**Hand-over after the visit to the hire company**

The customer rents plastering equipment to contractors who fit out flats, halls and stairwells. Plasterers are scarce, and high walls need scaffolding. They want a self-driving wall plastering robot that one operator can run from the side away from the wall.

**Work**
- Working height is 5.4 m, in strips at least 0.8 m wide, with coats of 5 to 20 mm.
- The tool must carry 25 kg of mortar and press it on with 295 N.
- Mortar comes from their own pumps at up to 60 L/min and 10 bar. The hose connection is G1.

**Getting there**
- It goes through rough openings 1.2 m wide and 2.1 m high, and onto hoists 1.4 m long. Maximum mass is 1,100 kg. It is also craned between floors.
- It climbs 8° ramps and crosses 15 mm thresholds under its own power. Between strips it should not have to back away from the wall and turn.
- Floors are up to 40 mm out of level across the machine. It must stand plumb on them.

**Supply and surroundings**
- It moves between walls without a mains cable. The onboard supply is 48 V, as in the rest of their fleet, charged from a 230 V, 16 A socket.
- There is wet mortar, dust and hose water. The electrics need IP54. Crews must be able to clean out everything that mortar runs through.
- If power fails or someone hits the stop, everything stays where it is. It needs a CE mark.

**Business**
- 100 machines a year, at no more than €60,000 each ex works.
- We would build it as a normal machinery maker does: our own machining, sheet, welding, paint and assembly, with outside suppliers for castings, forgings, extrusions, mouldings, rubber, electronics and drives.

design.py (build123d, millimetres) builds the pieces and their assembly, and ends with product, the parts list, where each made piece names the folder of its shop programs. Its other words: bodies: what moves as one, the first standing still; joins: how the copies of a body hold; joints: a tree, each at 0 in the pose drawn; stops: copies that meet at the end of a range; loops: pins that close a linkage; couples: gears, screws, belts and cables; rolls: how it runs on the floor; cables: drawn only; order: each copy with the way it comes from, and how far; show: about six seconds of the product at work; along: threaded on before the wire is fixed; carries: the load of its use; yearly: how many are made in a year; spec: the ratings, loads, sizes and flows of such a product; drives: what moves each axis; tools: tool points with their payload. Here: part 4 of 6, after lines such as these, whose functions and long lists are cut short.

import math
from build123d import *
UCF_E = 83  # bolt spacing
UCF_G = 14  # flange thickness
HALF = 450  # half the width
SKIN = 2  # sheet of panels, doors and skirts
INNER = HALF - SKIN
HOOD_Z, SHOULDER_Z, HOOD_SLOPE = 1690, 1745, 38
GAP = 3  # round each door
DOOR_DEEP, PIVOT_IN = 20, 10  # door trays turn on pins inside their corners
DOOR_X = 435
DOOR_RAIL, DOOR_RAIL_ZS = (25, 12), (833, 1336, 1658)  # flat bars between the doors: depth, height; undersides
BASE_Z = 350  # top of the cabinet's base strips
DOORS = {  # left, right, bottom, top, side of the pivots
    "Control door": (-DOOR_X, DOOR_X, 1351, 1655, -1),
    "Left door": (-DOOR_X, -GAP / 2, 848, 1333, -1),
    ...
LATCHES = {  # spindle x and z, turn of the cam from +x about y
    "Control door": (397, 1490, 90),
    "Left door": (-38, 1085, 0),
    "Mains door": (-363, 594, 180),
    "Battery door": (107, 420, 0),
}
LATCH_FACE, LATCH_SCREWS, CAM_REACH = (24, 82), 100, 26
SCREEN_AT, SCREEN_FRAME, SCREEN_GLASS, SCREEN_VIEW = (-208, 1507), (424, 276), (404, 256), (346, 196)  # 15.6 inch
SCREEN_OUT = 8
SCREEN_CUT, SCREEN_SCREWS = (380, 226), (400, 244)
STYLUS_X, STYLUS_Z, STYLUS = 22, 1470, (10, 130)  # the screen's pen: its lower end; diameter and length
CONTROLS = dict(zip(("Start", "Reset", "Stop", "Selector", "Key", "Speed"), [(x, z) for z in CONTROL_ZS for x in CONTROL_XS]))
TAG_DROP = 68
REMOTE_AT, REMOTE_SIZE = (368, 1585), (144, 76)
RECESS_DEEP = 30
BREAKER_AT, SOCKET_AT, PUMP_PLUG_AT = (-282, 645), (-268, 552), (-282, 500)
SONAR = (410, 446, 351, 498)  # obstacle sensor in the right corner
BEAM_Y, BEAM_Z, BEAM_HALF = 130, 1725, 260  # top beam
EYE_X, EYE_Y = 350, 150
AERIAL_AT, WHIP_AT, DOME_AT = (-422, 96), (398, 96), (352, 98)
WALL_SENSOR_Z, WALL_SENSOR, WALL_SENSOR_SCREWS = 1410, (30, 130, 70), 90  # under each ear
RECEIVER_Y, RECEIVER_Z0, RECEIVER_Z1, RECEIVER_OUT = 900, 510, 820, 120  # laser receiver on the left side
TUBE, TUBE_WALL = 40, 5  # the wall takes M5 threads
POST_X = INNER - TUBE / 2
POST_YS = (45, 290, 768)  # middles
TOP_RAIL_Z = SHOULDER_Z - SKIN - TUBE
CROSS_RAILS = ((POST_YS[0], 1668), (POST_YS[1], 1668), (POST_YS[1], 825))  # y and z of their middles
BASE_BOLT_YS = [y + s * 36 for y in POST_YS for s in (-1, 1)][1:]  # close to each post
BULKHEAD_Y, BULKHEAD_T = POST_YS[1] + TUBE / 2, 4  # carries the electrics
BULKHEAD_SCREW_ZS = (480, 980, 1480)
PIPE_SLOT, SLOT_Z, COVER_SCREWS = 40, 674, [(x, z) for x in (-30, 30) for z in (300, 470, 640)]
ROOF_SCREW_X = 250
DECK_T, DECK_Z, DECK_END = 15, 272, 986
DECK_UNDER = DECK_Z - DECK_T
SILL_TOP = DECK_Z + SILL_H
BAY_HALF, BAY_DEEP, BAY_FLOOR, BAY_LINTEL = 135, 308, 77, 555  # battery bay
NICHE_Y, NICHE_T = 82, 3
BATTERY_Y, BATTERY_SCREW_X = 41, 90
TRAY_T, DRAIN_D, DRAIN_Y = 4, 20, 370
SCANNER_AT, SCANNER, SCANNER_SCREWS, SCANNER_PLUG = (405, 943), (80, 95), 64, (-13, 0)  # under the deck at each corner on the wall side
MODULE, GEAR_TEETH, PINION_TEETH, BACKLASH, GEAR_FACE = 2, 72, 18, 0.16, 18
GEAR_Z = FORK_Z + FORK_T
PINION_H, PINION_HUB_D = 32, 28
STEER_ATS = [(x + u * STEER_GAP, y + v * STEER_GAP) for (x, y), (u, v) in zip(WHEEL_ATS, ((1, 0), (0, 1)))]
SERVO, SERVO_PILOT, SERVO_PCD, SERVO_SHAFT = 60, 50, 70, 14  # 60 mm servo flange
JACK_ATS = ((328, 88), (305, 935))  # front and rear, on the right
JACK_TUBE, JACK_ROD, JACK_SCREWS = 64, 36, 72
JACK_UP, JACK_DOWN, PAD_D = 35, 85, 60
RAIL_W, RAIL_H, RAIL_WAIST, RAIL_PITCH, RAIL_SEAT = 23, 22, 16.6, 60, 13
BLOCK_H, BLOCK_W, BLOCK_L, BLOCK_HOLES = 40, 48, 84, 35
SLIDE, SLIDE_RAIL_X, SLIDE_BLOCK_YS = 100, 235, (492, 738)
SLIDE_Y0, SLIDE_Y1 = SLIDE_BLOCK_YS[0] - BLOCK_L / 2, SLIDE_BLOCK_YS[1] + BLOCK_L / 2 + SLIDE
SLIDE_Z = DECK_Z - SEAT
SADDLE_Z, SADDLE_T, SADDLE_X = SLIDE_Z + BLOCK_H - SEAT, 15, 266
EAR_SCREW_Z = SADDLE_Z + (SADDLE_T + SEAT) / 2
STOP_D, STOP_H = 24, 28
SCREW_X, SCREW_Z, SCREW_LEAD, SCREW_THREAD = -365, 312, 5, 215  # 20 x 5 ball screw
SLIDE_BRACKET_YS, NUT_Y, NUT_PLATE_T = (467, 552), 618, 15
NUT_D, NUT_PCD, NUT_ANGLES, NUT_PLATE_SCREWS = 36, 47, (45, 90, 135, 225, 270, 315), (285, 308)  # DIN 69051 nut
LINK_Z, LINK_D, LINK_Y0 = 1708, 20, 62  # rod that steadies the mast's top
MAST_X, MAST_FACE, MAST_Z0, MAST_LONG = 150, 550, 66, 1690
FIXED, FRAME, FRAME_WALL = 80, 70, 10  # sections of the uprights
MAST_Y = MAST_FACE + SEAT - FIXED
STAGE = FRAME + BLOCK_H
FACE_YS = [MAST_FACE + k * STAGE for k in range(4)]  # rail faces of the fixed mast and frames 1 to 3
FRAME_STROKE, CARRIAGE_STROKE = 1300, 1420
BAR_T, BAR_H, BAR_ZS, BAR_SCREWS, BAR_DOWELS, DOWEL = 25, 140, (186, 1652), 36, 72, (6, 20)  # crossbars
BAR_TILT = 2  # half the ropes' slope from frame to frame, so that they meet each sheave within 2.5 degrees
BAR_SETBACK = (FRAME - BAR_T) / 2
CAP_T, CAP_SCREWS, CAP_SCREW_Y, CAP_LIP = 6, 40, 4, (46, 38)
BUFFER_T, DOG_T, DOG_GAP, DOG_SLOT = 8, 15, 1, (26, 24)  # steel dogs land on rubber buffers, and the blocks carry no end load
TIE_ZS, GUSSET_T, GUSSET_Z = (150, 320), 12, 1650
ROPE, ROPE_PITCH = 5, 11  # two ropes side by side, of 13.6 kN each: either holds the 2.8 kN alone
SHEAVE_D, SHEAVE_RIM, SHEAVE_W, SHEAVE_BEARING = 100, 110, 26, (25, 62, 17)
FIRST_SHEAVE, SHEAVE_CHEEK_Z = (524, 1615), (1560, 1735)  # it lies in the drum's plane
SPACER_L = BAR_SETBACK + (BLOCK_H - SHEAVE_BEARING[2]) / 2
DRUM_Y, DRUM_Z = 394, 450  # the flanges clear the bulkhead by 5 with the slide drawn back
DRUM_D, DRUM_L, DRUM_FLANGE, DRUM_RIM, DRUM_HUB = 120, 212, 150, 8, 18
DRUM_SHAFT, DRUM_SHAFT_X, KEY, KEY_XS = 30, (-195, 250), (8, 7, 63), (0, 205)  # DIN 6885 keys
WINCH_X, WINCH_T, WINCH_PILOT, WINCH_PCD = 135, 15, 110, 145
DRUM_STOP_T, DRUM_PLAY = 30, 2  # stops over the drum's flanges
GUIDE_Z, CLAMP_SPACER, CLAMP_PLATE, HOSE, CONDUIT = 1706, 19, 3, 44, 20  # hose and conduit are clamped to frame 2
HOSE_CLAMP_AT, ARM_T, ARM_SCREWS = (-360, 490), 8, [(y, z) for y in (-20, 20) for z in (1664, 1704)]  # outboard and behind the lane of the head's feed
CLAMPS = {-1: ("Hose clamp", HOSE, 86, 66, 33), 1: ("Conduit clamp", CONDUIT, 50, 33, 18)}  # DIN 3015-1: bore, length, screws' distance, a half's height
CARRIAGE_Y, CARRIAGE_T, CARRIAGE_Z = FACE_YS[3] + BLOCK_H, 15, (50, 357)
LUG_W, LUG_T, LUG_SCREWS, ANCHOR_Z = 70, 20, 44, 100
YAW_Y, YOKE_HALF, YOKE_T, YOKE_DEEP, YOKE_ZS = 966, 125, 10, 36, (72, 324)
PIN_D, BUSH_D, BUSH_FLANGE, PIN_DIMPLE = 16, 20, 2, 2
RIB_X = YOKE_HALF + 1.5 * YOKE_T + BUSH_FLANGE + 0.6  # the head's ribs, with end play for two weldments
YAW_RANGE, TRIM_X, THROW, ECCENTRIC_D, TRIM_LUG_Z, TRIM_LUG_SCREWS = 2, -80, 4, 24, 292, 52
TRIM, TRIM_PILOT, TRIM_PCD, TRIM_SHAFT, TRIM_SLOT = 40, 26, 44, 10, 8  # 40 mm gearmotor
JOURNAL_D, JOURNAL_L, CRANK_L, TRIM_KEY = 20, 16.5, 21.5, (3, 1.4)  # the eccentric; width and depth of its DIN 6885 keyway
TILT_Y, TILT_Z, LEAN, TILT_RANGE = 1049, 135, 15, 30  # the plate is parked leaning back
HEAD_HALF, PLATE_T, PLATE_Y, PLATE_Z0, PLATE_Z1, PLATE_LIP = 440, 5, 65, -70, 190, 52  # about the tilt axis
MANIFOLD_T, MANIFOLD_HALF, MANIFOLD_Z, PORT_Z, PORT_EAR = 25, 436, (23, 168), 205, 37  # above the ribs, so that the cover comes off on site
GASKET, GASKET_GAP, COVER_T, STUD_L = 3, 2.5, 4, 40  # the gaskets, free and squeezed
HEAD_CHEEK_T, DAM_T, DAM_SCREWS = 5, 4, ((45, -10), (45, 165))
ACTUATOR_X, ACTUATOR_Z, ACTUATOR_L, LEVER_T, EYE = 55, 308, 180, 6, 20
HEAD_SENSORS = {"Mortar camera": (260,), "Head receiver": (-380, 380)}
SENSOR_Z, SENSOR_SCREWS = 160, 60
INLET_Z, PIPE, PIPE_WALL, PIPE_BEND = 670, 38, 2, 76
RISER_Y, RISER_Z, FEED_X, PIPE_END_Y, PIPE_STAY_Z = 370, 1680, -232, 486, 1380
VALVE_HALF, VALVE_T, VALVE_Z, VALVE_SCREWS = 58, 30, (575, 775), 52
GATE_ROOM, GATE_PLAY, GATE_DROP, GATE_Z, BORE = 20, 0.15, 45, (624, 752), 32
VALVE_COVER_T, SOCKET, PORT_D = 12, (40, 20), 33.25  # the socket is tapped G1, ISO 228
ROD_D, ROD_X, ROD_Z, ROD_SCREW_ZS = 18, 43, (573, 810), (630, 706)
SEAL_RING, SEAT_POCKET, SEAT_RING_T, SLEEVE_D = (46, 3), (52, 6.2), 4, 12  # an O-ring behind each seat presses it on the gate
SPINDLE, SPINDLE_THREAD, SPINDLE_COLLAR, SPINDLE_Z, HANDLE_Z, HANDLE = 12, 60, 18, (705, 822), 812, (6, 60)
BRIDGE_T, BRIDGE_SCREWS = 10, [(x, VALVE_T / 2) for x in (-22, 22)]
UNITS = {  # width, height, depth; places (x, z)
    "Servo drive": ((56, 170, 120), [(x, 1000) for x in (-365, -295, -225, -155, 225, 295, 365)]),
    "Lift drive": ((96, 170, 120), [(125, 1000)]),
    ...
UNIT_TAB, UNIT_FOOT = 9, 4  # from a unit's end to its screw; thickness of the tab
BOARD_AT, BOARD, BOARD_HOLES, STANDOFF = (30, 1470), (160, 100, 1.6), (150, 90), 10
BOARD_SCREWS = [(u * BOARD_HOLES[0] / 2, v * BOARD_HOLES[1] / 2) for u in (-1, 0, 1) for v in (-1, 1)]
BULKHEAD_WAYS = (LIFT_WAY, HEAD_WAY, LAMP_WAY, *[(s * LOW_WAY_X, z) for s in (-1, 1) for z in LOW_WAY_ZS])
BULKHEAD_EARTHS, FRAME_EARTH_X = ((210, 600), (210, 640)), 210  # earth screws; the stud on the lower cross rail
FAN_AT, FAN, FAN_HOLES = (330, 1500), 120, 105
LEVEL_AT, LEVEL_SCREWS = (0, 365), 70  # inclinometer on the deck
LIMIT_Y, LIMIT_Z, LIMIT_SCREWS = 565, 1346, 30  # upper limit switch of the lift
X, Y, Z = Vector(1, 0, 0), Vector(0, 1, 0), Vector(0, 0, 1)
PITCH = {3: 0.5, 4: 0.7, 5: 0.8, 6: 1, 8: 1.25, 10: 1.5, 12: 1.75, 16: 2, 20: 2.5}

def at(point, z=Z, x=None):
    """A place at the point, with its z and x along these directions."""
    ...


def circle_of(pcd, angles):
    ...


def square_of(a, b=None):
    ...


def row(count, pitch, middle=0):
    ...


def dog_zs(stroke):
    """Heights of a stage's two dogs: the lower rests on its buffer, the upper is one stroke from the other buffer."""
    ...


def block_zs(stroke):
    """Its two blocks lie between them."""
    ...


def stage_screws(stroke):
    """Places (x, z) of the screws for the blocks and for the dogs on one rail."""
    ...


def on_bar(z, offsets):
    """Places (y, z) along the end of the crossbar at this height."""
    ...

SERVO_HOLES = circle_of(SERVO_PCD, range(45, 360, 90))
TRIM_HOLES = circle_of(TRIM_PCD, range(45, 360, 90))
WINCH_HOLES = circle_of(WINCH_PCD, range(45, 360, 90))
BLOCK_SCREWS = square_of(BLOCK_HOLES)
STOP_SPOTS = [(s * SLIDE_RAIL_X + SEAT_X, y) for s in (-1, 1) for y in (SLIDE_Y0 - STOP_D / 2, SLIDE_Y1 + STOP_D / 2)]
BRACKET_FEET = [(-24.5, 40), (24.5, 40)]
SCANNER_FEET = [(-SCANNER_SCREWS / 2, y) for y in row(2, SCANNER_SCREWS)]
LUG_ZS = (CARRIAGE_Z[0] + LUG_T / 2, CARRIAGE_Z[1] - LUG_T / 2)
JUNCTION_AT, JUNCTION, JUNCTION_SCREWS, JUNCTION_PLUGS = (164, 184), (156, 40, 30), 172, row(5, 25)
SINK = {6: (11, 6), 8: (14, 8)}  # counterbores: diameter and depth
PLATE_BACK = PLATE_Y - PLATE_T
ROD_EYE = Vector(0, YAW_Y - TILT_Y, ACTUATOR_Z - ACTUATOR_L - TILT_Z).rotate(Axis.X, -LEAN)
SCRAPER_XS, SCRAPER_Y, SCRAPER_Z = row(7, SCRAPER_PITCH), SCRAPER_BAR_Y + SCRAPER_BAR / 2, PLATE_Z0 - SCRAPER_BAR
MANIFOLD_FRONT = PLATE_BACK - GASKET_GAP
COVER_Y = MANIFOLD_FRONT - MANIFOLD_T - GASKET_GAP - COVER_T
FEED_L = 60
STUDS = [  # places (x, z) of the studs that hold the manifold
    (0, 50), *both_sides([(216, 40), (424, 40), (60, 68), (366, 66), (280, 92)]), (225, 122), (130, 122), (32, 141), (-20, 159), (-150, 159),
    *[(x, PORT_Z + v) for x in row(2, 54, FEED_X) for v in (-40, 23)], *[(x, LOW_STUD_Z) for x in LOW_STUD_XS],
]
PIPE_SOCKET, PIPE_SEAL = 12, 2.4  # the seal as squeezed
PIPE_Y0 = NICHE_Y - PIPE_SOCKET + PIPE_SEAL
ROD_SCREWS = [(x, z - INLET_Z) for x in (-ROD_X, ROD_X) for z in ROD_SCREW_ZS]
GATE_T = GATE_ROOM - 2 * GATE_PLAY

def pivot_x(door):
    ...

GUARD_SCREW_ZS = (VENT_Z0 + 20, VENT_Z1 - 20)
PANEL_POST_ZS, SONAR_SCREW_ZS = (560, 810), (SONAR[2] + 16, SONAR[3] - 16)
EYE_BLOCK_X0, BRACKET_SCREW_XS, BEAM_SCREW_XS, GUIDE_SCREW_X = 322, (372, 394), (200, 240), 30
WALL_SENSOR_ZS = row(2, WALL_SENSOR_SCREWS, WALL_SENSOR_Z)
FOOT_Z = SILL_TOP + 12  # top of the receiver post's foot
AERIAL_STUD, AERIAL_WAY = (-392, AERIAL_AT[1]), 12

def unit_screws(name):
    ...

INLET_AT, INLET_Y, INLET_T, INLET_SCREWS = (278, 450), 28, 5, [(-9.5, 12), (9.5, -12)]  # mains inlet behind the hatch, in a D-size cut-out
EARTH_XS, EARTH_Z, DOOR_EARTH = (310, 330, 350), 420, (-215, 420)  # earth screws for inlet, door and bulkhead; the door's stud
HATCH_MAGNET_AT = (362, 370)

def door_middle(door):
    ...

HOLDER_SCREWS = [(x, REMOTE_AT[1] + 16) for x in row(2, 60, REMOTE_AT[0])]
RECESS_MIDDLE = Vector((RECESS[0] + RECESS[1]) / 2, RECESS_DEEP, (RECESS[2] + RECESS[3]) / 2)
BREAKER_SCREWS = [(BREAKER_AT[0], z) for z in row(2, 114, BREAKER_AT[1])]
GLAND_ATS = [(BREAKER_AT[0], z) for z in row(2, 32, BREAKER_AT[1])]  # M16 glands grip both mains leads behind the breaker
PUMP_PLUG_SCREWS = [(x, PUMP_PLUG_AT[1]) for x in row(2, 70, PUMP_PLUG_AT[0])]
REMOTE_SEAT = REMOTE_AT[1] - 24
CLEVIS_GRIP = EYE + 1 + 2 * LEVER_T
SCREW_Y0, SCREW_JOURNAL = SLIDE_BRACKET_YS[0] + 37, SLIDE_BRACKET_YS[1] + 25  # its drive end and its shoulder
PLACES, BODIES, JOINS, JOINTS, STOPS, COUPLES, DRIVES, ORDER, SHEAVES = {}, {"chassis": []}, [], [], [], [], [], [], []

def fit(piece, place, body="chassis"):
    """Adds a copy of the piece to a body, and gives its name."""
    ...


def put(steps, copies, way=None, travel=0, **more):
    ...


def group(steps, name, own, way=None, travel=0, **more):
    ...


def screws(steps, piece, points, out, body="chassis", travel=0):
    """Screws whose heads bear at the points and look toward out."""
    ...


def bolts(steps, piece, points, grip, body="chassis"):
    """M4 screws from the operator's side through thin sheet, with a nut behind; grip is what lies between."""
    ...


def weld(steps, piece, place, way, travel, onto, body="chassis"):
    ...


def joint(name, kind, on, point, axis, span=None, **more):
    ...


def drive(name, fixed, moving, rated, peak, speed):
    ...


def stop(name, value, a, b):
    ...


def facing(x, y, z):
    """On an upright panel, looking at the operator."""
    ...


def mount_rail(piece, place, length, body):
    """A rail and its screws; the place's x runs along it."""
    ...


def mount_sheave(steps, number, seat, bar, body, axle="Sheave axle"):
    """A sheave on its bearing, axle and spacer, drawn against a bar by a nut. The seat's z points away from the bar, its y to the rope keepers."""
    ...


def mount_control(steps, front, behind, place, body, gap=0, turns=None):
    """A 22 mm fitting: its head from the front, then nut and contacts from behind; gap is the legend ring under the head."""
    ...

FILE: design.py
def build_steering_and_jack(k, sx, rear):
    pinion, jack, unit, socket_way = f"pinion {k}", f"jack {k}", [], X * sx if rear else -Y
    place = at((sx * STEER_ATS[rear][0], STEER_ATS[rear][1], DECK_Z), Z, socket_way)
    case, shaft = put(unit, [fit("Steering motor", place), fit("Steering shaft", place, pinion)])
    low = GEAR_Z + 2 - DECK_Z
    gear = put(unit, fit("Pinion", place * Pos(0, 0, low), pinion), -Z, 35)
    screws(unit, "Set screw M5x6", [(place * Pos(-SERVO_SHAFT / 2 - 6, 0, low + PINION_H - 7)).position], -socket_way, pinion)
    group(ORDER, f"steering motor {k}", unit, Z, 55)
    screws(ORDER, "Screw M5x20", [(place * Pos(u, v, 8)).position for u, v in SERVO_HOLES], Z)
    joint(pinion, "hinge", "chassis", place.position, Z)
    COUPLES.append({"follows": pinion, "drive": f"steer {k}", "ratio": -GEAR_TEETH / PINION_TEETH, "between": [gear, f"Steering gear-{k}"]})
    drive(f"steer {k}", case, shaft, 69, 190, 60)  # 0.64 N m x 30 x 4 x 0.9
    place, unit = at((sx * JACK_ATS[rear][0], JACK_ATS[rear][1], DECK_Z), Z, X * sx), []
    case, rod = put(unit, [fit("Jack", place), fit("Jack rod", place, jack)])
    put(unit, fit("Jack pad", place * Pos(0, 0, -DECK_Z), jack), -Z, 28)
    group(ORDER, jack, unit, Z, DECK_Z + 5)
    screws(ORDER, "Screw M8x25", [(place * Pos(u, v, 14)).position for u, v in square_of(JACK_SCREWS)], Z)
    joint(jack, "slide", "chassis", place.position, -Z, [-JACK_UP, JACK_DOWN])
    stop(jack, -JACK_UP, rod, case)
    stop(jack, JACK_DOWN, rod, case)
    drive(jack, case, rod, 8000, 14000, 10)  # 1.27 N m x 10 on a lead of 5, held to the screw's rating


def build_sensors():
    put(ORDER, fit("Inclinometer", Pos(*LEVEL_AT, DECK_Z)), Z, 10)
    screws(ORDER, "Screw M5x12", [(x, LEVEL_AT[1], DECK_Z + 3) for x in row(2, LEVEL_SCREWS)], Z)
    for s in (-1, 1):
        place = at((s * SCANNER_AT[0], SCANNER_AT[1], DECK_UNDER), Z, X * s)
        put(ORDER, fit("Safety scanner", place), -Z, 40)
        screws(ORDER, "Screw M5x20", [(place * Pos(u, v, -8)).position for u, v in SCANNER_FEET], -Z, travel=70)

def build_slide():
    blocks = []
    for s in (-1, 1):
        mount_rail("Slide rail", at((s * SLIDE_RAIL_X, (SLIDE_Y0 + SLIDE_Y1) / 2, SLIDE_Z), Z, Y), SLIDE_Y1 - SLIDE_Y0, "chassis")
        blocks += [put(ORDER, fit("Rail block", at((s * SLIDE_RAIL_X, y, SLIDE_Z), Z, Y), "slide"), Y, SLIDE_Y1 - y + 50) for y in SLIDE_BLOCK_YS]
    posts = put(ORDER, [fit("Slide stop", Pos(x, y, SLIDE_Z)) for x, y in STOP_SPOTS], Z, 10)
    screws(ORDER, "Screw M8x40", [(x, y, SLIDE_Z + STOP_H) for x, y in STOP_SPOTS], Z)
    along = lambda y, way=Y: at((SCREW_X, y, SCREW_Z), way, X)
    feet = lambda y: [(SCREW_X + u, y + v, DECK_Z + 10) for u, v in BRACKET_FEET]
    flange_screws = lambda y: [(SCREW_X + u, y, SCREW_Z + v) for u, v in SERVO_HOLES]
    motor_y, bearing_y = SLIDE_BRACKET_YS
    put(ORDER, fit("Slide bracket", Pos(SCREW_X, bearing_y, DECK_Z)), Z, 10)
    screws(ORDER, "Screw M8x25", feet(bearing_y), Z)
    put(ORDER, [fit("Screw support", along(bearing_y)), fit("Screw support inner", along(bearing_y), "slide screw")], -Y, 30)
    screws(ORDER, "Screw M5x20", flange_screws(bearing_y - 12), -Y)
    unit = []
    screw, nut = put(unit, [fit("Ball screw", along(SCREW_JOURNAL), "slide screw"), fit("Ball nut", along(NUT_Y), "slide")])
    put(unit, fit("Nut plate", Pos(SCREW_X, NUT_Y, SCREW_Z), "slide"), Y, 160)
    screws(unit, "Screw M6x20", [(SCREW_X + u, NUT_Y - 10, SCREW_Z + v) for u, v in circle_of(NUT_PCD, NUT_ANGLES)], -Y, "slide")
    group(ORDER, "ball screw", unit, Y, 80)
    coupling = put(ORDER, fit("Coupling", along(motor_y + 15), "slide screw"), -Y, 25)
    put(ORDER, fit("Slide bracket", Pos(SCREW_X, motor_y, DECK_Z)), -Y, 50)
    screws(ORDER, "Screw M8x25", feet(motor_y), Z)
    motor = at((SCREW_X, motor_y, SCREW_Z), -Y, Z)
    case, shaft = put(ORDER, [fit("Slide motor", motor), fit("Slide motor shaft", motor, "slide screw")], -Y, 35)
    screws(ORDER, "Screw M5x16", flange_screws(motor_y - 8), -Y, travel=165)
    JOINS.extend([[coupling, screw, "clamp"], [coupling, shaft, "clamp"]])
    joint("slide", "slide", "chassis", (0, sum(SLIDE_BLOCK_YS) / 2, SLIDE_Z + RAIL_H), Y, [0, SLIDE])
    joint("slide screw", "hinge", "chassis", (SCREW_X, bearing_y, SCREW_Z), Y)
    stop("slide", 0, blocks[0], posts[0])
    stop("slide", SLIDE, blocks[1], posts[1])
    COUPLES.append({"follows": "slide screw", "drive": "slide", "ratio": -360 / SCREW_LEAD, "between": [screw, nut], "unit": True})
    drive("slide", case, shaft, 1440, 4300, 20)  # 1.27 N m on a lead of 5


ROPE_TRAVEL = CARRIAGE_STROKE + 3 * FRAME_STROKE
WINCH_TURN = round(math.degrees(ROPE_TRAVEL / ((DRUM_D + ROPE) / 2)))


def build_fixed_mast():
    """The seats of its rails and blocks are milled after welding."""
    mast, frame, y = [], [], MAST_Y + FIXED / 2
    left = put(frame, fit("Mast upright", Pos(-MAST_X, y, MAST_Z0), "slide"))
    bars = [weld(frame, "Mast tie", Pos(0, y, z), X, 20, [left], "slide") for z in TIE_ZS]
    bars.append(weld(frame, "Mast head", Pos(0, MAST_FACE - FRAME / 2, 0), X, 20, [left], "slide"))
    right = weld(frame, "Mast upright", Pos(MAST_X, y, MAST_Z0), X, 20, bars, "slide")
    hanger = weld(frame, "Sheave cheek", Pos(SHEAVE_BEARING[2] / 2 + SPACER_L, *FIRST_SHEAVE), -Z, 60, bars[-1:], "slide")
    for s, upright, piece, cheek in ((-1, left, "Saddle", "Bearing cheek"), (1, right, "Right saddle", "Gearbox cheek")):
        saddle = weld(frame, piece, Pos(0, 0, SADDLE_Z), X * s, 20, [upright], "slide")
        weld(frame, "Gusset", Pos(s * (MAST_X + FIXED / 2 + GUSSET_T / 2), MAST_Y, SADDLE_Z + SADDLE_T), Z, 20, [upright, saddle], "slide")
        holder = weld(frame, cheek, Pos(s * (WINCH_X + WINCH_T / 2), DRUM_Y, DRUM_Z), -Y, 20, [upright], "slide")
        weld(frame, "Drum stop", Pos(s * (WINCH_X - DRUM_STOP_T / 2), DRUM_Y, DRUM_Z), -Y, 20, [holder, upright], "slide")
    group(mast, "fixed frame", frame)
    mount_sheave(mast, 1, at((0, *FIRST_SHEAVE), -X, -Y), hanger, "slide", "Load pin")
    axis = lambda x, way=X: at((x, DRUM_Y, DRUM_Z), way, Y)
    face, shaft = WINCH_X + WINCH_T, []
    put(mast, fit("Drum", axis(0), "lift"), -Y, 160)
    put(shaft, fit("Drum shaft", axis(0), "lift"))
    put(shaft, [fit("Key", axis(x) * Pos(DRUM_SHAFT / 2 - 4, 0, 0), "lift") for x in KEY_XS], Y, 8)
    group(mast, "drum shaft", shaft, X, 360)
    screws(mast, "Set screw M8x12", [(-DRUM_L / 2 - DRUM_RIM - DRUM_HUB / 2, DRUM_Y - DRUM_SHAFT / 2 - 12 + 0.02, DRUM_Z)], -Y, "lift")
    seat = at((-face, DRUM_Y, DRUM_Z), -X, -Y)
    put(mast, [fit("Flange bearing", seat, "slide"), fit("Flange bearing outer ring", seat, "slide"), fit("Flange bearing inner ring", seat, "lift")], -X, 50)
    screws(mast, "Screw M10x30", [(-face - UCF_G, DRUM_Y + u, DRUM_Z + v) for u, v in square_of(UCF_E)], -X, "slide")
    case, output = put(mast, [fit("Lift motor", Pos(face, DRUM_Y, DRUM_Z), "slide"), fit("Lift output", axis(face - 5), "lift")], X, 110)
    screws(mast, "Screw M8x25", [(face + 14, DRUM_Y + u, DRUM_Z + v) for u, v in WINCH_HOLES], X, "slide")
    x = MAST_X + FIXED / 2 + GUSSET_T
    put(mast, fit("Limit switch", Pos(x, LIMIT_Y, LIMIT_Z), "slide"), X, 15)
    screws(mast, "Screw M4x10", [(x + 3, v, LIMIT_Z) for v in row(2, LIMIT_SCREWS, LIMIT_Y)], X, "slide")
    group(ORDER, "fixed mast", mast, Z, 400)
    screws(ORDER, "Screw M6x20", [(s * SLIDE_RAIL_X + u, y + v, SADDLE_Z + SADDLE_T) for s in (-1, 1) for y in SLIDE_BLOCK_YS for u, v in BLOCK_SCREWS], Z, "slide")
    screws(ORDER, "Screw M6x25", [(-x, NUT_Y + NUT_PLATE_T, EAR_SCREW_Z) for x in NUT_PLATE_SCREWS], Y, "slide")
    joint("lift", "hinge", "slide", (0, DRUM_Y, DRUM_Z), -X, [0, WINCH_TURN])
    drive("lift", case, output, 259, 650, 200)  # 4.8 N m x 60 x 0.9: 4.1 kN and 220 mm/s on the ropes; the load pin stops it at 3.5 kN


def build_guides(k, below, above, stroke):
    """Rails, end caps and buffers on one stage, with the blocks of the next. The ropes move the carriage first and then each frame;
    the couples give each stage's share of the whole lift"""
    face, top = FACE_YS[k], MAST_Z0 + MAST_LONG
    for s in (-1, 1):
        mount_rail("Mast rail", at((s * MAST_X, face, MAST_Z0 + MAST_LONG / 2), Y, Z), MAST_LONG, below)
        for z in block_zs(stroke):
            put(ORDER, fit("Rail block", at((s * MAST_X, face, z), Y, Z), above), Z, top - z + 50)
        buffers = []
        for end, way in ((MAST_Z0, -1), (top, 1)):
            steps, spot = [], lambda offset, t: Pos(s * MAST_X, face, end + offset * t / 2 - t / 2)
            cap = put(steps, fit("End cap", spot(way, CAP_T), below))
            buffers.append(put(steps, fit("Buffer", spot(-way, BUFFER_T), below), Z * -way, 10))
            JOINS.append([buffers[-1], cap, "glue"])
            group(ORDER, cap + " with buffer", steps, Z * way, 12)
            screws(ORDER, "Screw M5x16", [(x, face - CAP_SCREW_Y, end + way * CAP_T) for x in row(2, CAP_SCREWS, s * MAST_X)], Z * way, below)
    joint(above, "slide", below, (0, face + RAIL_H, sum(block_zs(stroke)) / 2), Z, [0, stroke])
    COUPLES.append({"follows": above, "drive": "lift", "ratio": stroke / WINCH_TURN, "drum": "Drum-1", "cable": True})
    return buffers


def mount_stage(steps, k, stroke, buffers, grip, body):
    """The stage gets its dogs on the bench, and is then screwed to its blocks on rail face k; grip is what lies under a screw's head."""
    on_blocks, on_dogs = ([(s * MAST_X + u, FACE_YS[k] + BLOCK_H + grip, z) for s in (-1, 1) for u, z in spots] for spots in stage_screws(stroke))
    dogs = put(steps, [fit("Stop dog", Pos(s * MAST_X, FACE_YS[k], z), body) for s in (1, -1) for z in dog_zs(stroke)], -Y, 40)
    screws(steps, "Screw M6x20", on_dogs, Y, body)
    group(ORDER, body, steps, Y, 80)
    screws(ORDER, "Screw M6x16", on_blocks, Y, body)
    for value, dog, buffer in zip((0, stroke), dogs, buffers):
        stop(body, value, dog, buffer)


CONDUIT_X = MAST_X + FRAME / 2 + CLAMP_SPACER + CLAMP_PLATE + CLAMPS[1][4]


def mount_clamp(steps, side, middle, out, screw, body):
    """Two halves between cover plates, round a line along y; two screws free it."""
    (name, _, _, pitch, high), across = CLAMPS[side], Y.cross(out)
    for piece, offset, way in ((" plate", -high - CLAMP_PLATE, out), ("", -high, out), ("", high, -out), (" plate", high, out)):
        put(steps, fit(name + piece, at(middle + out * offset, way, across), body), out, 10)
    screws(steps, screw, [middle + out * (high + CLAMP_PLATE) + across * u for u in row(2, pitch)], out, body)


def mount_line_clamps(steps, y, body):
    x = MAST_X + FRAME / 2
    put(steps, fit("Hose arm", Pos(-x, y, 0), body), -X, 10)
    screws(steps, "Screw M6x16", [(-x - ARM_T, y + u, z) for u, z in ARM_SCREWS], -X, body)
    mount_clamp(steps, -1, Vector(*HOSE_CLAMP_AT, GUIDE_Z), -Z, "Screw M6x80", body)
    put(steps, [fit("Clamp spacer", at((x, y, z), X), body) for z in row(2, CLAMPS[1][3], GUIDE_Z)], X, 10)
    mount_clamp(steps, 1, Vector(CONDUIT_X, y, GUIDE_Z), X, "Screw M6x70", body)


def build_frame(k, buffers):
    body, steps, y, x = f"frame {k}", [], FACE_YS[k] - FRAME / 2, MAST_X - FRAME / 2
    places, bars = [Pos(0, y, z) * Rot(-BAR_TILT, turn, 0) for z, turn in zip(BAR_ZS, (180, 0))], []
    put(steps, fit("Left upright", Pos(-MAST_X, y, MAST_Z0), body))
    for place in places:
        own = []
        bars.append(put(own, fit("Crossbar", place, body)))
        for s in (-1, 1):
            pins = [fit("Dowel 6x20", at((s * (x - 12), y + u, v), X * s), body) for u, v in on_bar(place.position.Z, row(2, BAR_DOWELS))]
            JOINS.extend([pin, bars[-1], "press"] for pin in put(own, pins, X * s, 14))
        group(steps, bars[-1] + " with dowels", own, X, 20)
    put(steps, fit("Right upright", Pos(MAST_X, y, MAST_Z0), body), X, 20)
    for s, place, bar in zip((-1, 1), places, bars):
        screws(steps, "Screw M8x30", [(s * (x + FRAME_WALL), y + u, v) for z in BAR_ZS for u, v in on_bar(z, row(4, BAR_SCREWS))], X * s, body)
        mount_sheave(steps, 2 * k + (s > 0), place * at((SHEAVE_D / 2, s * STAGE / 2, 0), Y * s, X * -s), bar, body)
    if k == 2:
        mount_line_clamps(steps, y, body)
    mount_stage(steps, k - 1, FRAME_STROKE, buffers, FRAME_WALL, body)


def build_carriage(buffers):
    steps, front, sunk = [], CARRIAGE_Y + CARRIAGE_T, CARRIAGE_Y + SINK[8][1]
    put(steps, fit("Carriage plate", Pos(0, CARRIAGE_Y, 0), "carriage"))
    put(steps, [fit("Yaw lug", Pos(0, YAW_Y, z - LUG_T / 2), "carriage") for z in LUG_ZS], Y, 10)
    screws(steps, "Screw M8x25", [(x, sunk, z) for z in LUG_ZS for x in row(2, LUG_SCREWS)], -Y, "carriage")
    put(steps, fit("Rope anchor", at((0, CARRIAGE_Y, ANCHOR_Z), -Y), "carriage"), -Y, 10)
    put(steps, fit("Washer M12", at((0, front, ANCHOR_Z), Y), "carriage"), Y, 10)
    screws(steps, "Screw M12x35", [(0, front + 2.5, ANCHOR_Z)], Y, "carriage")
    mount_stage(steps, 3, CARRIAGE_STROKE, buffers, CARRIAGE_T - SINK[6][1], "carriage")
    x, z = JUNCTION_AT
    put(ORDER, fit("Junction box", at((x, front, z), Y, Z), "carriage"), Y, 10)
    screws(ORDER, "Screw M4x10", [(x, front + 3, v) for v in row(2, JUNCTION_SCREWS, z)], Y, "carriage")

    yoke, frame = [], []
    left = put(frame, fit("Yoke cheek", Pos(-YOKE_HALF - YOKE_T / 2, TILT_Y, TILT_Z), "yaw"))
    plates = [weld(frame, name, Pos(0, YAW_Y, z), X, 20, [left], "yaw") for name, z in zip(("Yoke foot", "Yoke top"), YOKE_ZS)]
    right = weld(frame, "Yoke cheek", Pos(YOKE_HALF + YOKE_T / 2, TILT_Y, TILT_Z), X, 20, plates, "yaw")
    for x in row(2, EYE + 1 + LEVER_T, ACTUATOR_X):
        weld(frame, "Clevis lug", Pos(x, YAW_Y, ACTUATOR_Z), -Z, 20, plates[1:], "yaw")
    group(yoke, "yoke frame", frame)
    seats = [((0, YAW_Y, YOKE_ZS[0]), -Z), ((0, YAW_Y, YOKE_ZS[1] + YOKE_T), Z), ((-YOKE_HALF - YOKE_T, TILT_Y, TILT_Z), -X), ((YOKE_HALF + YOKE_T, TILT_Y, TILT_Z), X)]
    for (point, out), plate in zip(seats, (*plates, left, right)):
        JOINS.append([put(yoke, fit("Flanged bush", at(point, out), "yaw"), out, 12), plate, "press"])
    group(ORDER, "yoke", yoke, Y, 60)
    for z, out in zip(CARRIAGE_Z, (-Z, Z)):
        put(ORDER, fit("Yaw pin", at((0, YAW_Y, z), out, Y), "carriage"), out, 34)
    screws(ORDER, "Set screw M5x12", [(0, YAW_Y + PIN_D / 2 - PIN_DIMPLE + 12, z) for z in LUG_ZS], Y, "carriage")
    steps, motor, low = [], at((TRIM_X, YAW_Y, TRIM_LUG_Z), -Z, X), YOKE_ZS[1] + YOKE_T - CRANK_L - JOURNAL_L
    lug = put(steps, fit("Trim lug", Pos(TRIM_X, YAW_Y, TRIM_LUG_Z), "carriage"))
    JOINS.append([put(steps, fit("Trim bush", Pos(TRIM_X, YAW_Y, low), "carriage"), Z, 18), lug, "press"])
    case, shaft = put(steps, [fit("Trim motor", motor, "carriage"), fit("Trim shaft", motor, "yaw trim")], -Z, 50)
    screws(steps, "Screw M4x20", [(TRIM_X + u, YAW_Y + v, TRIM_LUG_Z - 8) for u, v in TRIM_HOLES], -Z, "carriage")
    put(steps, fit("Eccentric", Pos(TRIM_X, YAW_Y, low), "yaw trim"), Z, 32)
    screws(steps, "Set screw M5x8", [(TRIM_X + TRIM_SHAFT / 2 + 1.2 + 8, YAW_Y, low + JOURNAL_L + 5.5)], X, "yaw trim")  # on the key
    group(ORDER, "yaw trim", steps, path=[Z * -14, Y * 60])
    screws(ORDER, "Screw M8x25", [(x, sunk, TRIM_LUG_Z + LUG_T / 2) for x in row(2, TRIM_LUG_SCREWS, TRIM_X)], -Y, "carriage", 36)
    swing = round(math.degrees(math.asin(-(TRIM_X + THROW) * math.tan(math.radians(YAW_RANGE)) / THROW)))
    joint("yaw", "hinge", "carriage", (0, YAW_Y, sum(YOKE_ZS) / 2), Z, [-YAW_RANGE - 0.1, YAW_RANGE + 0.1])
    joint("yaw trim", "hinge", "carriage", motor.position, Z, [-swing, swing])
    drive("yaw trim", case, shaft, 9, 18, 40)  # 0.32 N m x 32 x 0.9; 170 N m on the yoke


HEAD = Pos(0, TILT_Y, TILT_Z) * Rot(LEAN, 0, 0)
HEAD_FRONT, HEAD_UP = Y.rotate(Axis.X, LEAN), Z.rotate(Axis.X, LEAN)


def on_head(x, y, z):
    return (HEAD * Pos(x, y, z)).position


FEED_PORT = on_head(FEED_X, COVER_Y, PORT_Z)
HOSE_START, HOSE_END = Vector(FEED_X, PIPE_END_Y, RISER_Z), FEED_PORT - Y * FEED_L


def build_head():
    head, frame, back = [], [], -HEAD_FRONT
    plate = put(frame, fit("Forming plate", HEAD, "tilt"))  # TIG welded, then straightened
    for s in (-1, 1):
        weld(frame, "Head rib", HEAD * Pos(s * RIB_X, 0, 0), back, 70, [plate], "tilt")
    for x in row(2, EYE + 1 + LEVER_T, ACTUATOR_X):
        weld(frame, "Tilt lever", HEAD * Pos(x, 0, 0), back, 70, [plate], "tilt")
    weld(frame, "Scraper bar", HEAD * Pos(0, SCRAPER_Y, SCRAPER_Z), -HEAD_UP, 20, [plate], "tilt")
    for s in (-1, 1):
        weld(frame, "Head cheek", HEAD * Pos(s * (HEAD_HALF + HEAD_CHEEK_T / 2), 0, 0), X * s, 20, [plate], "tilt")
    studs = put(frame, [fit("Manifold stud", at(on_head(x, PLATE_BACK, z), back), "tilt") for x, z in STUDS], back, 10)
    JOINS.extend([stud, plate, "weld"] for stud in studs)
    group(head, "head body", frame)
    squeeze, lid = (GASKET - GASKET_GAP) / 2, []
    for piece, y in (("Manifold gasket", PLATE_BACK + squeeze), ("Manifold", MANIFOLD_FRONT), ("Manifold gasket", MANIFOLD_FRONT - MANIFOLD_T + squeeze)):
        put(head, fit(piece, HEAD * Pos(0, y, 0), "tilt"), back, STUD_L + 2)
    cover = put(lid, fit("Manifold cover", HEAD * Pos(0, COVER_Y, 0), "tilt"))
    elbow = weld(lid, "Feed elbow", at(FEED_PORT, -Y, X), back, 20, [cover], "tilt")
    group(head, "manifold cover", lid, back, 20)
    put(head, [fit("Stainless nut M6", at(on_head(x, COVER_Y, z), back, X), "tilt") for x, z in STUDS], back, 10)
    JOINS.append([put(head, fit("Hose coupling", at(HOSE_END, -Y), "tilt"), -Y, 40), elbow, "clamp"])
    put(head, fit("Scraper", HEAD * Pos(0, SCRAPER_Y, SCRAPER_Z - 1), "tilt"), -HEAD_UP, 10)
    put(head, fit("Clamp bar", HEAD * Pos(0, SCRAPER_Y, SCRAPER_Z - 6), "tilt"), -HEAD_UP, 10)
    screws(head, "Stainless screw M6x16", [on_head(x, SCRAPER_Y, SCRAPER_Z - 6) for x in SCRAPER_XS], -HEAD_UP, "tilt")
    for s in (-1, 1):
        put(head, fit("Side dam", HEAD * Pos(s * (HEAD_HALF + HEAD_CHEEK_T + DAM_T / 2), 0, 0), "tilt"), X * s, 10)
        screws(head, "Stainless button screw M5x10", [on_head(s * (HEAD_HALF + HEAD_CHEEK_T + DAM_T), y, z) for y, z in DAM_SCREWS], X * s, "tilt")
    for name, xs in HEAD_SENSORS.items():
        for x in xs:
            put(head, fit(name, HEAD * Pos(x, PLATE_BACK, SENSOR_Z), "tilt"), HEAD_UP, 45)
            screws(head, "Stainless button screw M3x6", [on_head(u, PLATE_BACK - 3, SENSOR_Z) for u in row(2, SENSOR_SCREWS, x)], back, "tilt")
    upper, lower = Vector(ACTUATOR_X, YAW_Y, ACTUATOR_Z), Vector(ACTUATOR_X, YAW_Y, ACTUATOR_Z - ACTUATOR_L)

    def pin(point, body):
        put(ORDER, fit("Clevis pin", at(point - X * CLEVIS_GRIP / 2, -X), body), path=[X * -38, Y * 30, Z * 320])
        put(ORDER, fit("Pin clip", at(point + X * (CLEVIS_GRIP / 2 + 0.62), X, -Y), body), Y, 12)

    case, rod = put(ORDER, [fit("Tilt actuator", Pos(upper), "actuator"), fit("Tilt actuator rod", Pos(lower), "tilt rod")], Y, 60)
    pin(upper, "yaw")
    group(ORDER, "head", head, Y, 260)
    for s in (-1, 1):
        put(ORDER, fit("Tilt pin", at((s * (RIB_X + YOKE_T / 2), TILT_Y, TILT_Z), X * s, back), "tilt"), X * s, 24)
        put(ORDER, fit("Stainless set screw M5x12", at(on_head(s * RIB_X, PIN_DIMPLE - PIN_D / 2 - 12, 0), back), "tilt"), path=[back * 14, Y * -20, Z * 320])
    pin(lower, "tilt")
    stroke = round(ROD_EYE.length * math.sin(math.radians(TILT_RANGE / 2)), 1)
    joint("tilt", "hinge", "yaw", (0, TILT_Y, TILT_Z), -X, [-TILT_RANGE / 2 - 0.5, TILT_RANGE / 2 + 0.5])
    joint("actuator", "hinge", "yaw", upper, X, [-3, 3])
    joint("tilt rod", "slide", "actuator", lower, Z, [-stroke, stroke], after={"lift": 120})  # the controller lifts the head off the floor before it tilts it
    drive("tilt rod", case, rod, 1500, 2000, 6)  # its brake is its self-locking screw


def build_mortar_line():
    steps = []
    pipe = put(steps, fit("Standpipe", Pos(0, PIPE_Y0, INLET_Z)))
    weld(steps, "Pipe flange", Pos(0, NICHE_Y + NICHE_T, INLET_Z), -Y, 25, [pipe])
    weld(steps, "Pipe stay", Pos(0, RISER_Y, PIPE_STAY_Z), -Y, 20, [pipe])
    group(ORDER, "standpipe", steps, path=[Y * 20, Z * 200])
    JOINS.append([put(ORDER, fit("Hose coupling", at(HOSE_START, Y)), Y, 40), pipe, "clamp"])


VALVE_FACE = NICHE_Y - VALVE_T
GATE_Y, VALVE_FRONT = VALVE_FACE - GATE_ROOM / 2, VALVE_FACE - GATE_ROOM - VALVE_COVER_T
SPINDLE_TURN = round(360 * GATE_DROP / PITCH[SPINDLE])


def mount_seat(steps, out):
    """O-ring and seat, in the pocket that opens toward out."""
    room, touch = SEAT_POCKET[1] + GATE_PLAY - SEAT_RING_T, Vector(0, GATE_Y, INLET_Z) - out * GATE_T / 2
    put(steps, fit("O-ring", at(touch - out * (SEAT_RING_T + room / 2), Y)), out, 8)
    return put(steps, fit("Valve seat", at(touch, -out)), out, 6)


def build_valve():
    """A gate between two pressed seats, in a body that stands still; a spindle moves it."""
    steps, slide, screw, front, spots = [], [], [], [], [(x, z + INLET_Z) for x, z in ROD_SCREWS]
    put(steps, fit("Valve block", Pos(0, VALVE_FACE, INLET_Z)))
    put(steps, fit("Pipe seal", at((0, NICHE_Y - PIPE_SOCKET, INLET_Z), Y)), Y, 15)
    mount_seat(steps, -Y)
    gate = put(slide, fit("Valve gate", Pos(0, GATE_Y, INLET_Z), "valve"))
    nut = weld(slide, "Gate nut", Pos(0, GATE_Y, GATE_Z[1]), Z, 12, [gate], "valve")
    spindle = put(screw, fit("Valve spindle", Pos(0, GATE_Y, INLET_Z), "valve spindle"))
    JOINS.append([put(screw, fit("Valve handle", at((0, GATE_Y - HANDLE[1] / 2, HANDLE_Z), Y), "valve spindle"), -Y, 42), spindle, "press"])
    group(slide, "valve spindle", screw, Z, 60)
    group(steps, "valve gate", slide, -Y, 45)
    spacers = put(steps, [fit("Valve spacer", facing(x, VALVE_FACE, z)) for x, z in spots], -Y, 22)
    cover = put(front, fit("Valve cover", Pos(0, VALVE_FACE - GATE_ROOM, INLET_Z)))
    weld(front, "Inlet socket", facing(0, VALVE_FRONT, INLET_Z), -Y, 10, [cover])
    mount_seat(front, Y)
    group(steps, "valve cover", front, -Y, 20)
    put(steps, [fit("Valve rod", Pos(x, VALVE_FRONT - ROD_D / 2, ROD_Z[0])) for x in (-ROD_X, ROD_X)], -Y, 10)
    screws(steps, "Stainless screw M6x60", [(x, NICHE_Y - 11, z) for x, z in spots], Y)
    put(steps, fit("Valve bridge", Pos(0, VALVE_FACE, VALVE_Z[1])), Y, 50)
    screws(steps, "Stainless screw M6x20", [(x, VALVE_FACE + y, VALVE_Z[1] + BRIDGE_T) for x, y in BRIDGE_SCREWS], Z)
    group(ORDER, "valve", steps, -Y, 90)
    screws(ORDER, "Screw M6x25", [(u, NICHE_Y + NICHE_T + 6, INLET_Z + v) for u, v in square_of(VALVE_SCREWS)], Y)
    joint("valve", "slide", "chassis", (0, GATE_Y, INLET_Z), -Z, [0, GATE_DROP])
    joint("valve spindle", "hinge", "chassis", (0, GATE_Y, VALVE_Z[1]), Z, [0, SPINDLE_TURN])
    COUPLES.append({"follows": "valve", "drive": "valve spindle", "ratio": GATE_DROP / SPINDLE_TURN, "between": [nut, spindle]})
    stop("valve", 0, gate, spacers[1])
    stop("valve", GATE_DROP, gate, spacers[0])


def mount_earth_screws(steps, points, way):
    """Lugs that point this way, on bare metal."""
    put(steps, [fit("Earth lug", at(p, -Y, way)) for p in points], -Y, 10)
    put(steps, [fit("Spring washer M5", facing(x, y - 1, z)) for x, y, z in points], -Y, 10)
    screws(steps, "Screw M5x8", [(x, y - 1.5, z) for x, y, z in points], -Y)


def mount_earth_nut(steps, stud, body):
    for piece, high in (("Earth lug", 0.8), ("Spring washer M5", 1.8), ("Nut M5", 2.3)):
        put(steps, fit(piece, stud * Pos(0, 0, high), body), Plane(stud).z_dir, 12)


FRAME_EARTH = Vector(FRAME_EARTH_X, CROSS_RAILS[2][0] - TUBE / 2, CROSS_RAILS[2][1])


def build_cabinet():
    cabinet, frame, sides = [], [], {}
    for s, front in ((-1, "Left front post"), (1, "Right front post")):
        steps = []
        strip = put(steps, fit("Base strip", Pos(s * POST_X, 0, SILL_TOP)))
        posts = [weld(steps, name, Pos(s * POST_X, y, BASE_Z), Z, 20, [strip]) for name, y in zip((front, "Middle post", "Rear post"), POST_YS)]
        rail = weld(steps, "Top rail", Pos(s * POST_X, 0, TOP_RAIL_Z + TUBE / 2), Z, 20, posts)
        for name, y in (("Front eye block", EYE_Y), ("Rear eye block", POST_YS[2])):
            weld(steps, name, at((s * EYE_X, y, TOP_RAIL_Z + TUBE), Z, X * s), X * -s, 20, [rail])
        sides[s] = dict(zip(POST_YS, posts))
        group(frame, f"cabinet side {len(sides)}", steps, *((X, 20) if s > 0 else ()))
        if s < 0:
            cross = [(weld(frame, "Cross rail", Pos(0, y, z), X, 20, [sides[s][y]]), y) for y, z in CROSS_RAILS]
    JOINS.extend([name, sides[1][y], "weld"] for name, y in cross)
    fronts = [sides[s][POST_YS[0]] for s in (-1, 1)]
    rails = [weld(frame, name, Pos(0, 0, z), -Y, 20, fronts) for name, z in zip(("Lower door rail", "Middle door rail", "Upper door rail"), DOOR_RAIL_ZS)]
    weld(frame, "Mullion", Pos(0, DOOR_DEEP, DOOR_RAIL_ZS[0] + DOOR_RAIL[1]), Y, 20, rails[:2])
    weld(frame, "Door strike", Pos(DOOR_X - 50, DOOR_DEEP, LATCHES["Control door"][1] - 34), -Y, 20, fronts[1:])
    weld(frame, "Earth stud", at(FRAME_EARTH, -Y, -Z), -Y, 12, [cross[2][0]])
    group(cabinet, "cabinet frame", frame)
    mount_earth_nut(cabinet, at(FRAME_EARTH, -Y, -Z), "chassis")

    plate, y = [], BULKHEAD_Y
    sheet = put(plate, fit("Bulkhead", Pos(0, y, 0)))
    JOINS.extend([name, sheet, "snap"] for name in put(plate, [fit("Grommet", at((x, y, z), Y)) for x, z in BULKHEAD_WAYS], -Y, 12))
    for name, (_, places) in UNITS.items():
        put(plate, [fit(name, Pos(x, y, z)) for x, z in places], -Y, 10)
    screws(plate, "Screw M4x8", [(x, y - UNIT_FOOT, z) for name in UNITS for x, z in unit_screws(name)], -Y)
    put(plate, fit("Fan", facing(FAN_AT[0], y, FAN_AT[1])), -Y, 10)
    screws(plate, "Screw M4x30", [(FAN_AT[0] + u, y - 25, FAN_AT[1] + v) for u, v in square_of(FAN_HOLES)], -Y)
    spots = [(BOARD_AT[0] + u, BOARD_AT[1] + v) for u, v in BOARD_SCREWS]
    put(plate, [fit("Standoff", facing(x, y, z)) for x, z in spots], -Y, 8)
    put(plate, fit("IO board", facing(BOARD_AT[0], y - STANDOFF, BOARD_AT[1])), -Y, 10)
    screws(plate, "Screw M3x6", [(x, y - STANDOFF - BOARD[2], z) for x, z in spots], -Y)
    mount_earth_screws(plate, [(x, y, z) for x, z in BULKHEAD_EARTHS], X)
    group(cabinet, "electrics", plate, turn={"at": (2 - INNER, y + BULKHEAD_T, 0), "axis": Z, "angle": 28}, path=[X * 45, Y * 660])
    screws(cabinet, "Screw M5x10", [(s * POST_X, y + BULKHEAD_T, z) for s in (-1, 1) for z in BULKHEAD_SCREW_ZS], Y)
    roof = put(cabinet, fit("Roof", Pos(0, 0, HOOD_Z - SKIN)), -Y, 320)
    JOINS.extend([name, roof, "snap"] for name in put(cabinet, [fit("Small grommet", at((x, y, HOOD_Z), -Z)) for x, y in (AERIAL_STUD, WHIP_AT, DOME_AT)], Z, 10))
    screws(cabinet, "Button screw M5x10", [(x, y, HOOD_Z) for x in row(2, 2 * ROOF_SCREW_X) for y in POST_YS[:2]], Z)
    group(ORDER, "cabinet", cabinet, Z, 1450)
    for s in (-1, 1):
        screws(ORDER, "Screw M8x16", [(s * POST_X, y, BASE_Z) for y in BASE_BOLT_YS], Z)
    screws(ORDER, "Screw M5x12", [(x, BULKHEAD_Y, PIPE_STAY_Z) for x in row(2, 40)], -Y)
    through_bay = [Y * -10, Z * -130, Y * -330]
    put(ORDER, fit("Slot cover", Pos(0, BULKHEAD_Y, 0)), path=through_bay)
    put(ORDER, [fit("Screw M4x6", facing(x, BULKHEAD_Y - SKIN, z)) for x, z in COVER_SCREWS], path=through_bay)
    put(ORDER, [fit("Wall sensor", Pos(s * POST_X, POST_YS[2] + TUBE / 2, WALL_SENSOR_Z)) for s in (-1, 1)], Y, 10)
    screws(ORDER, "Screw M5x10", [(s * POST_X, POST_YS[2] + TUBE / 2 + 4, z) for s in (-1, 1) for z in WALL_SENSOR_ZS], Y)

    put(ORDER, [fit("Beam bracket", at((0, BEAM_Y - 4, 0), Z, X * s)) for s in (-1, 1)], -Y, 20)
    screws(ORDER, "Screw M8x25", [(s * x, BEAM_Y - 8, TOP_RAIL_Z + TUBE / 2) for s in (-1, 1) for x in BRACKET_SCREW_XS], -Y)
    put(ORDER, fit("Top beam", Pos(0, BEAM_Y + TUBE / 2, BEAM_Z + TUBE / 2)), Z, 45)
    screws(ORDER, "Screw M8x16", [(s * x, BEAM_Y - 8, BEAM_Z + TUBE / 2) for s in (-1, 1) for x in BEAM_SCREW_XS], -Y)
    steps = []
    guide = put(steps, fit("Link guide", Pos(0, BEAM_Y, LINK_Z)))
    JOINS.append([put(steps, fit("Link bush", at((0, BEAM_Y + 40, LINK_Z), Y)), Y, 32), guide, "press"])
    group(ORDER, "link guide", steps, -Y, 80)
    screws(ORDER, "Screw M8x35", [(x, BEAM_Y - 25, BEAM_Z + TUBE / 2) for x in row(2, 2 * GUIDE_SCREW_X)], -Y)
    ear = FACE_YS[0] - BAR_SETBACK
    put(ORDER, fit("Link rod", at((0, ear - BAR_T, LINK_Z), -Y), "slide"), -Y, 420)
    screws(ORDER, "Screw M8x40", [(0, ear, LINK_Z)], Y, "slide")

def build_fittings():
    JOINS.append([put(ORDER, fit("Drain plug", Pos(0, DRAIN_Y, BAY_FLOOR)), path=[Z * 20, Y * -420]), "Battery tray-1", "snap"])
    put(ORDER, fit("Battery", Pos(0, BATTERY_Y + 21, BAY_FLOOR)), -Y, 320)
    screws(ORDER, "Screw M8x16", [(x, BATTERY_Y + 11, BAY_FLOOR + 4) for x in row(2, 2 * BATTERY_SCREW_X)], Z)
    put(ORDER, fit("Mains inlet", facing(INLET_AT[0], INLET_Y, INLET_AT[1])), -Y, 30)
    screws(ORDER, "Screw M3x8", [(INLET_AT[0] + u, INLET_Y - 3, INLET_AT[1] + v) for u, v in INLET_SCREWS], -Y)
    mount_earth_screws(ORDER, [(x, INLET_Y, EARTH_Z) for x in EARTH_XS], Z)
    put(ORDER, fit("Hatch magnet", facing(HATCH_MAGNET_AT[0], INLET_Y, HATCH_MAGNET_AT[1])), -Y, 10)
    put(ORDER, fit("Obstacle sensor", facing(POST_X, DOOR_RAIL[0], (SONAR[2] + SONAR[3]) / 2)), -Y, 10)
    screws(ORDER, "Button screw M5x30", [(POST_X, DOOR_RAIL[0] - 22, z) for z in SONAR_SCREW_ZS], -Y)
    guard = put(ORDER, fit("Corner guard", Pos(-HALF, 0, 0)), -Y, 20)
    screws(ORDER, "Black button screw M5x10", [(-HALF, POST_YS[0], z) for z in GUARD_SCREW_ZS], -X)
    JOINS.append([put(ORDER, fit("Bumper", at((DOORS["Mains door"][0] + 1, DOOR_RAIL[0] - SKIN, 700), Y)), -Y, 10), guard, "glue"])
    put(ORDER, fit("Door magnet", facing(35, DOOR_DEEP, DOOR_RAIL_ZS[0] + DOOR_RAIL[1] + 240)), -Y, 10)
    steps = []
    foot = put(steps, fit("Receiver foot", Pos(-POST_X, RECEIVER_Y, SILL_TOP)))
    weld(steps, "Receiver post", Pos(-POST_X, RECEIVER_Y, FOOT_Z), Z, 20, [foot])
    group(ORDER, "receiver post", steps, Z, 20)
    screws(ORDER, "Screw M8x20", [(-POST_X, y, FOOT_Z) for y in row(2, 80, RECEIVER_Y)], Z)
    put(ORDER, fit("Laser receiver", Pos(-POST_X - 15, RECEIVER_Y, RECEIVER_Z1 - 45)), -X, 10)
    screws(ORDER, "Screw M5x12", [(-POST_X - 20, RECEIVER_Y, z) for z in row(2, 50, RECEIVER_Z1 - 45)], -X)


def fit_out_control_door(steps, body):
    (u, v), glass_y = SCREEN_AT, 2 - SCREEN_OUT
    screen = put(steps, [fit("Screen", facing(u, 0, v), body), fit("Screen bezel", facing(u, glass_y, v), body), fit("Screen glass", facing(u, glass_y, v), body)], -Y, 50)
    JOINS.extend([pane, screen[0], "glue"] for pane in screen[1:])
    screws(steps, "Screw M4x6", [(u + a, SKIN, v + b) for a, b in square_of(*SCREEN_SCREWS)], Y, body)
    spot = {name: facing(x, 0, z) for name, (x, z) in CONTROLS.items()}
    for name in ("Start", "Reset"):
        mount_control(steps, ("Button barrel", name + " button"), ("Button nut", "Button contacts"), spot[name], body)
    put(steps, fit("Stop collar", spot["Stop"], body), -Y, 10)
    mount_control(steps, ("Stop barrel", "Stop button"), ("Stop nut", "Stop contacts"), spot["Stop"], body, 1.5)
    mount_control(steps, ("Selector barrel", "Selector handle"), ("Selector nut", "Selector contacts"), spot["Selector"], body, turns="selector")
    mount_control(steps, ("Key barrel", "Key lock"), ("Key nut", "Key contacts"), spot["Key"], body, turns="key")
    mount_control(steps, ("Speed knob",), ("Contact block",), spot["Speed"], body)
    holder = put(steps, fit("Remote holder", Pos(REMOTE_AT[0], 0, REMOTE_SEAT), body), -Y, 10)
    bolts(steps, "Black button screw M4x8", [(x, -1.5, z) for x, z in HOLDER_SCREWS], 1.5 + SKIN, body)
    JOINS.append([put(steps, fit("Remote", Pos(REMOTE_AT[0], -4.5, REMOTE_SEAT), body), Z, 80), holder, "rests"])
    put(steps, fit("Key tag", spot["Key"] * Pos(0, -TAG_DROP, 30), body), -Y, 10)
    pen = Pos(STYLUS_X, -8, STYLUS_Z)
    holder = put(steps, fit("Stylus holder", pen, body), -Y, 10)
    JOINS.extend([[holder, "Control door-1", "glue"], [put(steps, fit("Stylus", pen, body), Z, 62), holder, "rests"]])


def fit_out_mains_door(steps, body, leaf):
    weld(steps, "Recess pan", Pos(RECESS_MIDDLE), Y, 20, [leaf], body)
    stud = at((DOOR_EARTH[0], SKIN, DOOR_EARTH[1]), Y, Z)
    weld(steps, "Earth stud", stud, Y, 12, [leaf], body)
    mount_earth_nut(steps, stud, body)
    put(steps, [fit(name, facing(x, RECESS_DEEP, z), body) for name, (x, z) in (("Breaker", BREAKER_AT), ("Pump socket", PUMP_PLUG_AT))], -Y, 40)
    bolts(steps, "Button screw M4x10", [(x, RECESS_DEEP - 3, z) for x, z in BREAKER_SCREWS + PUMP_PLUG_SCREWS], 3 + SKIN, body)
    put(steps, [fit("Gland", at((x, RECESS_DEEP + SKIN, z), Y, X), body) for x, z in GLAND_ATS], Y, 10)
    mount_control(steps, ("Service socket",), ("Contact block",), facing(SOCKET_AT[0], RECESS_DEEP, SOCKET_AT[1]), body)


def from_inside(point, first):
    """The way of a small part behind a door: its first moves, then on to the free aisle in front of the drives."""
    end = Vector(point) + sum(first, Vector())
    return [*first, Y * (140 - end.Y), Z * (1100 - end.Z)]


DOOR_HANGS = {  # bars that hold its lower and upper pin; what it shuts against; the two that meet when it is open, and the angle
    "Control door": (("Middle door rail-1", "Upper door rail-1"), "Door strike-1", ("Screen-1", "Left side panel-1"), 80),
    "Left door": (("Lower door rail-1", None), "Mullion-1", ("Left door-1", "Left side panel-1"), 104),
    "Right door": (("Lower door rail-1", "Middle door rail-1"), "Mullion-1", ("Right door-1", "Right side panel-1"), 104),
    "Mains door": (("Door sill-1", "Lower door rail-1"), "Bumper-1", ("Mains door-1", "Left bay post-1"), 125),
    "Battery door": (("Bay bar-1", "Bay bar-2"), "Bay strike-1", ("Battery door-1", "Front skirt-1"), 104),
}


def build_doors():
    for door, (_, _, z0, z1, _) in DOORS.items():
        body, steps = door.lower(), []
        leaf = put(steps, fit(door, Pos(door_middle(door)), body))
        if door == "Mains door":
            fit_out_mains_door(steps, body, leaf)
        if door in LATCHES:
            u, v, _ = LATCHES[door]
            put(steps, [fit("Latch", Pos(u, 0, v), body), fit("Latch handle", Pos(u, 0, v), body.replace("door", "latch"))], Y, 20)
            screws(steps, "Black button screw M4x6" if door == "Battery door" else "Blue button screw M4x6", [(u, 0, z) for z in row(2, LATCH_SCREWS, v)], -Y, body)
        if door == "Control door":
            fit_out_control_door(steps, body)
        group(ORDER, body, steps, -Y, 80) if len(steps) > 1 else put(ORDER, leaf, -Y, 80)
        for piece, z in (("Door washer", z0 - GAP), ("Door shim", z1 + 0.5)):
            put(ORDER, fit(piece, Pos(pivot_x(door), PIVOT_IN, z)), -Y, 20)
    for door, (_, _, z0, z1, side) in DOORS.items():
        (bars, shut, wide, angle), body, x = DOOR_HANGS[door], door.lower(), pivot_x(door)
        for bar, z, way in zip(bars, (z0 + 5, z1 - 5), (Z, -Z)):
            if bar:
                piece, first = "Long door pin" if (door, way) == ("Control door", Z) else "Door pin", [way * 30] + [X * -side * 32] * (abs(x) > INNER - TUBE)
                JOINS.append([put(ORDER, fit(piece, at((x, PIVOT_IN, z), -way)), path=from_inside((x, PIVOT_IN, z), first)), bar, "press"])
        more = {"holds_by": ["Door magnet-1", door + "-1"]}
        if door in LATCHES:
            (u, v, turn), latch = LATCHES[door], body.replace("door", "latch")
            spot, first = Vector(u, DOOR_RAIL[0], v), [Y * 22] + {"Battery door": [X * 16], "Mains door": [X * -10]}.get(door, [])
            put(ORDER, fit("Latch cam", Pos(spot) * Rot(0, turn, 0), latch), path=from_inside(spot, first))
            put(ORDER, fit("Screw M5x10", at(spot + Y * 3, Y), latch), path=from_inside(spot, first))
            k = len(PLACES["Latch cam"])
            joint(latch, "hinge", body, (u, 8, v), Y, [0, 90], holds_by=[f"Latch handle-{k}", f"Latch-{k}"])
            more = {"after": {latch: 90}}
        joint(body, "hinge", "chassis", (x, PIVOT_IN, (z0 + z1) / 2), Z * side, [0, angle], **more)
        stop(body, 0, door + "-1", shut)
        stop(body, angle, *wide)
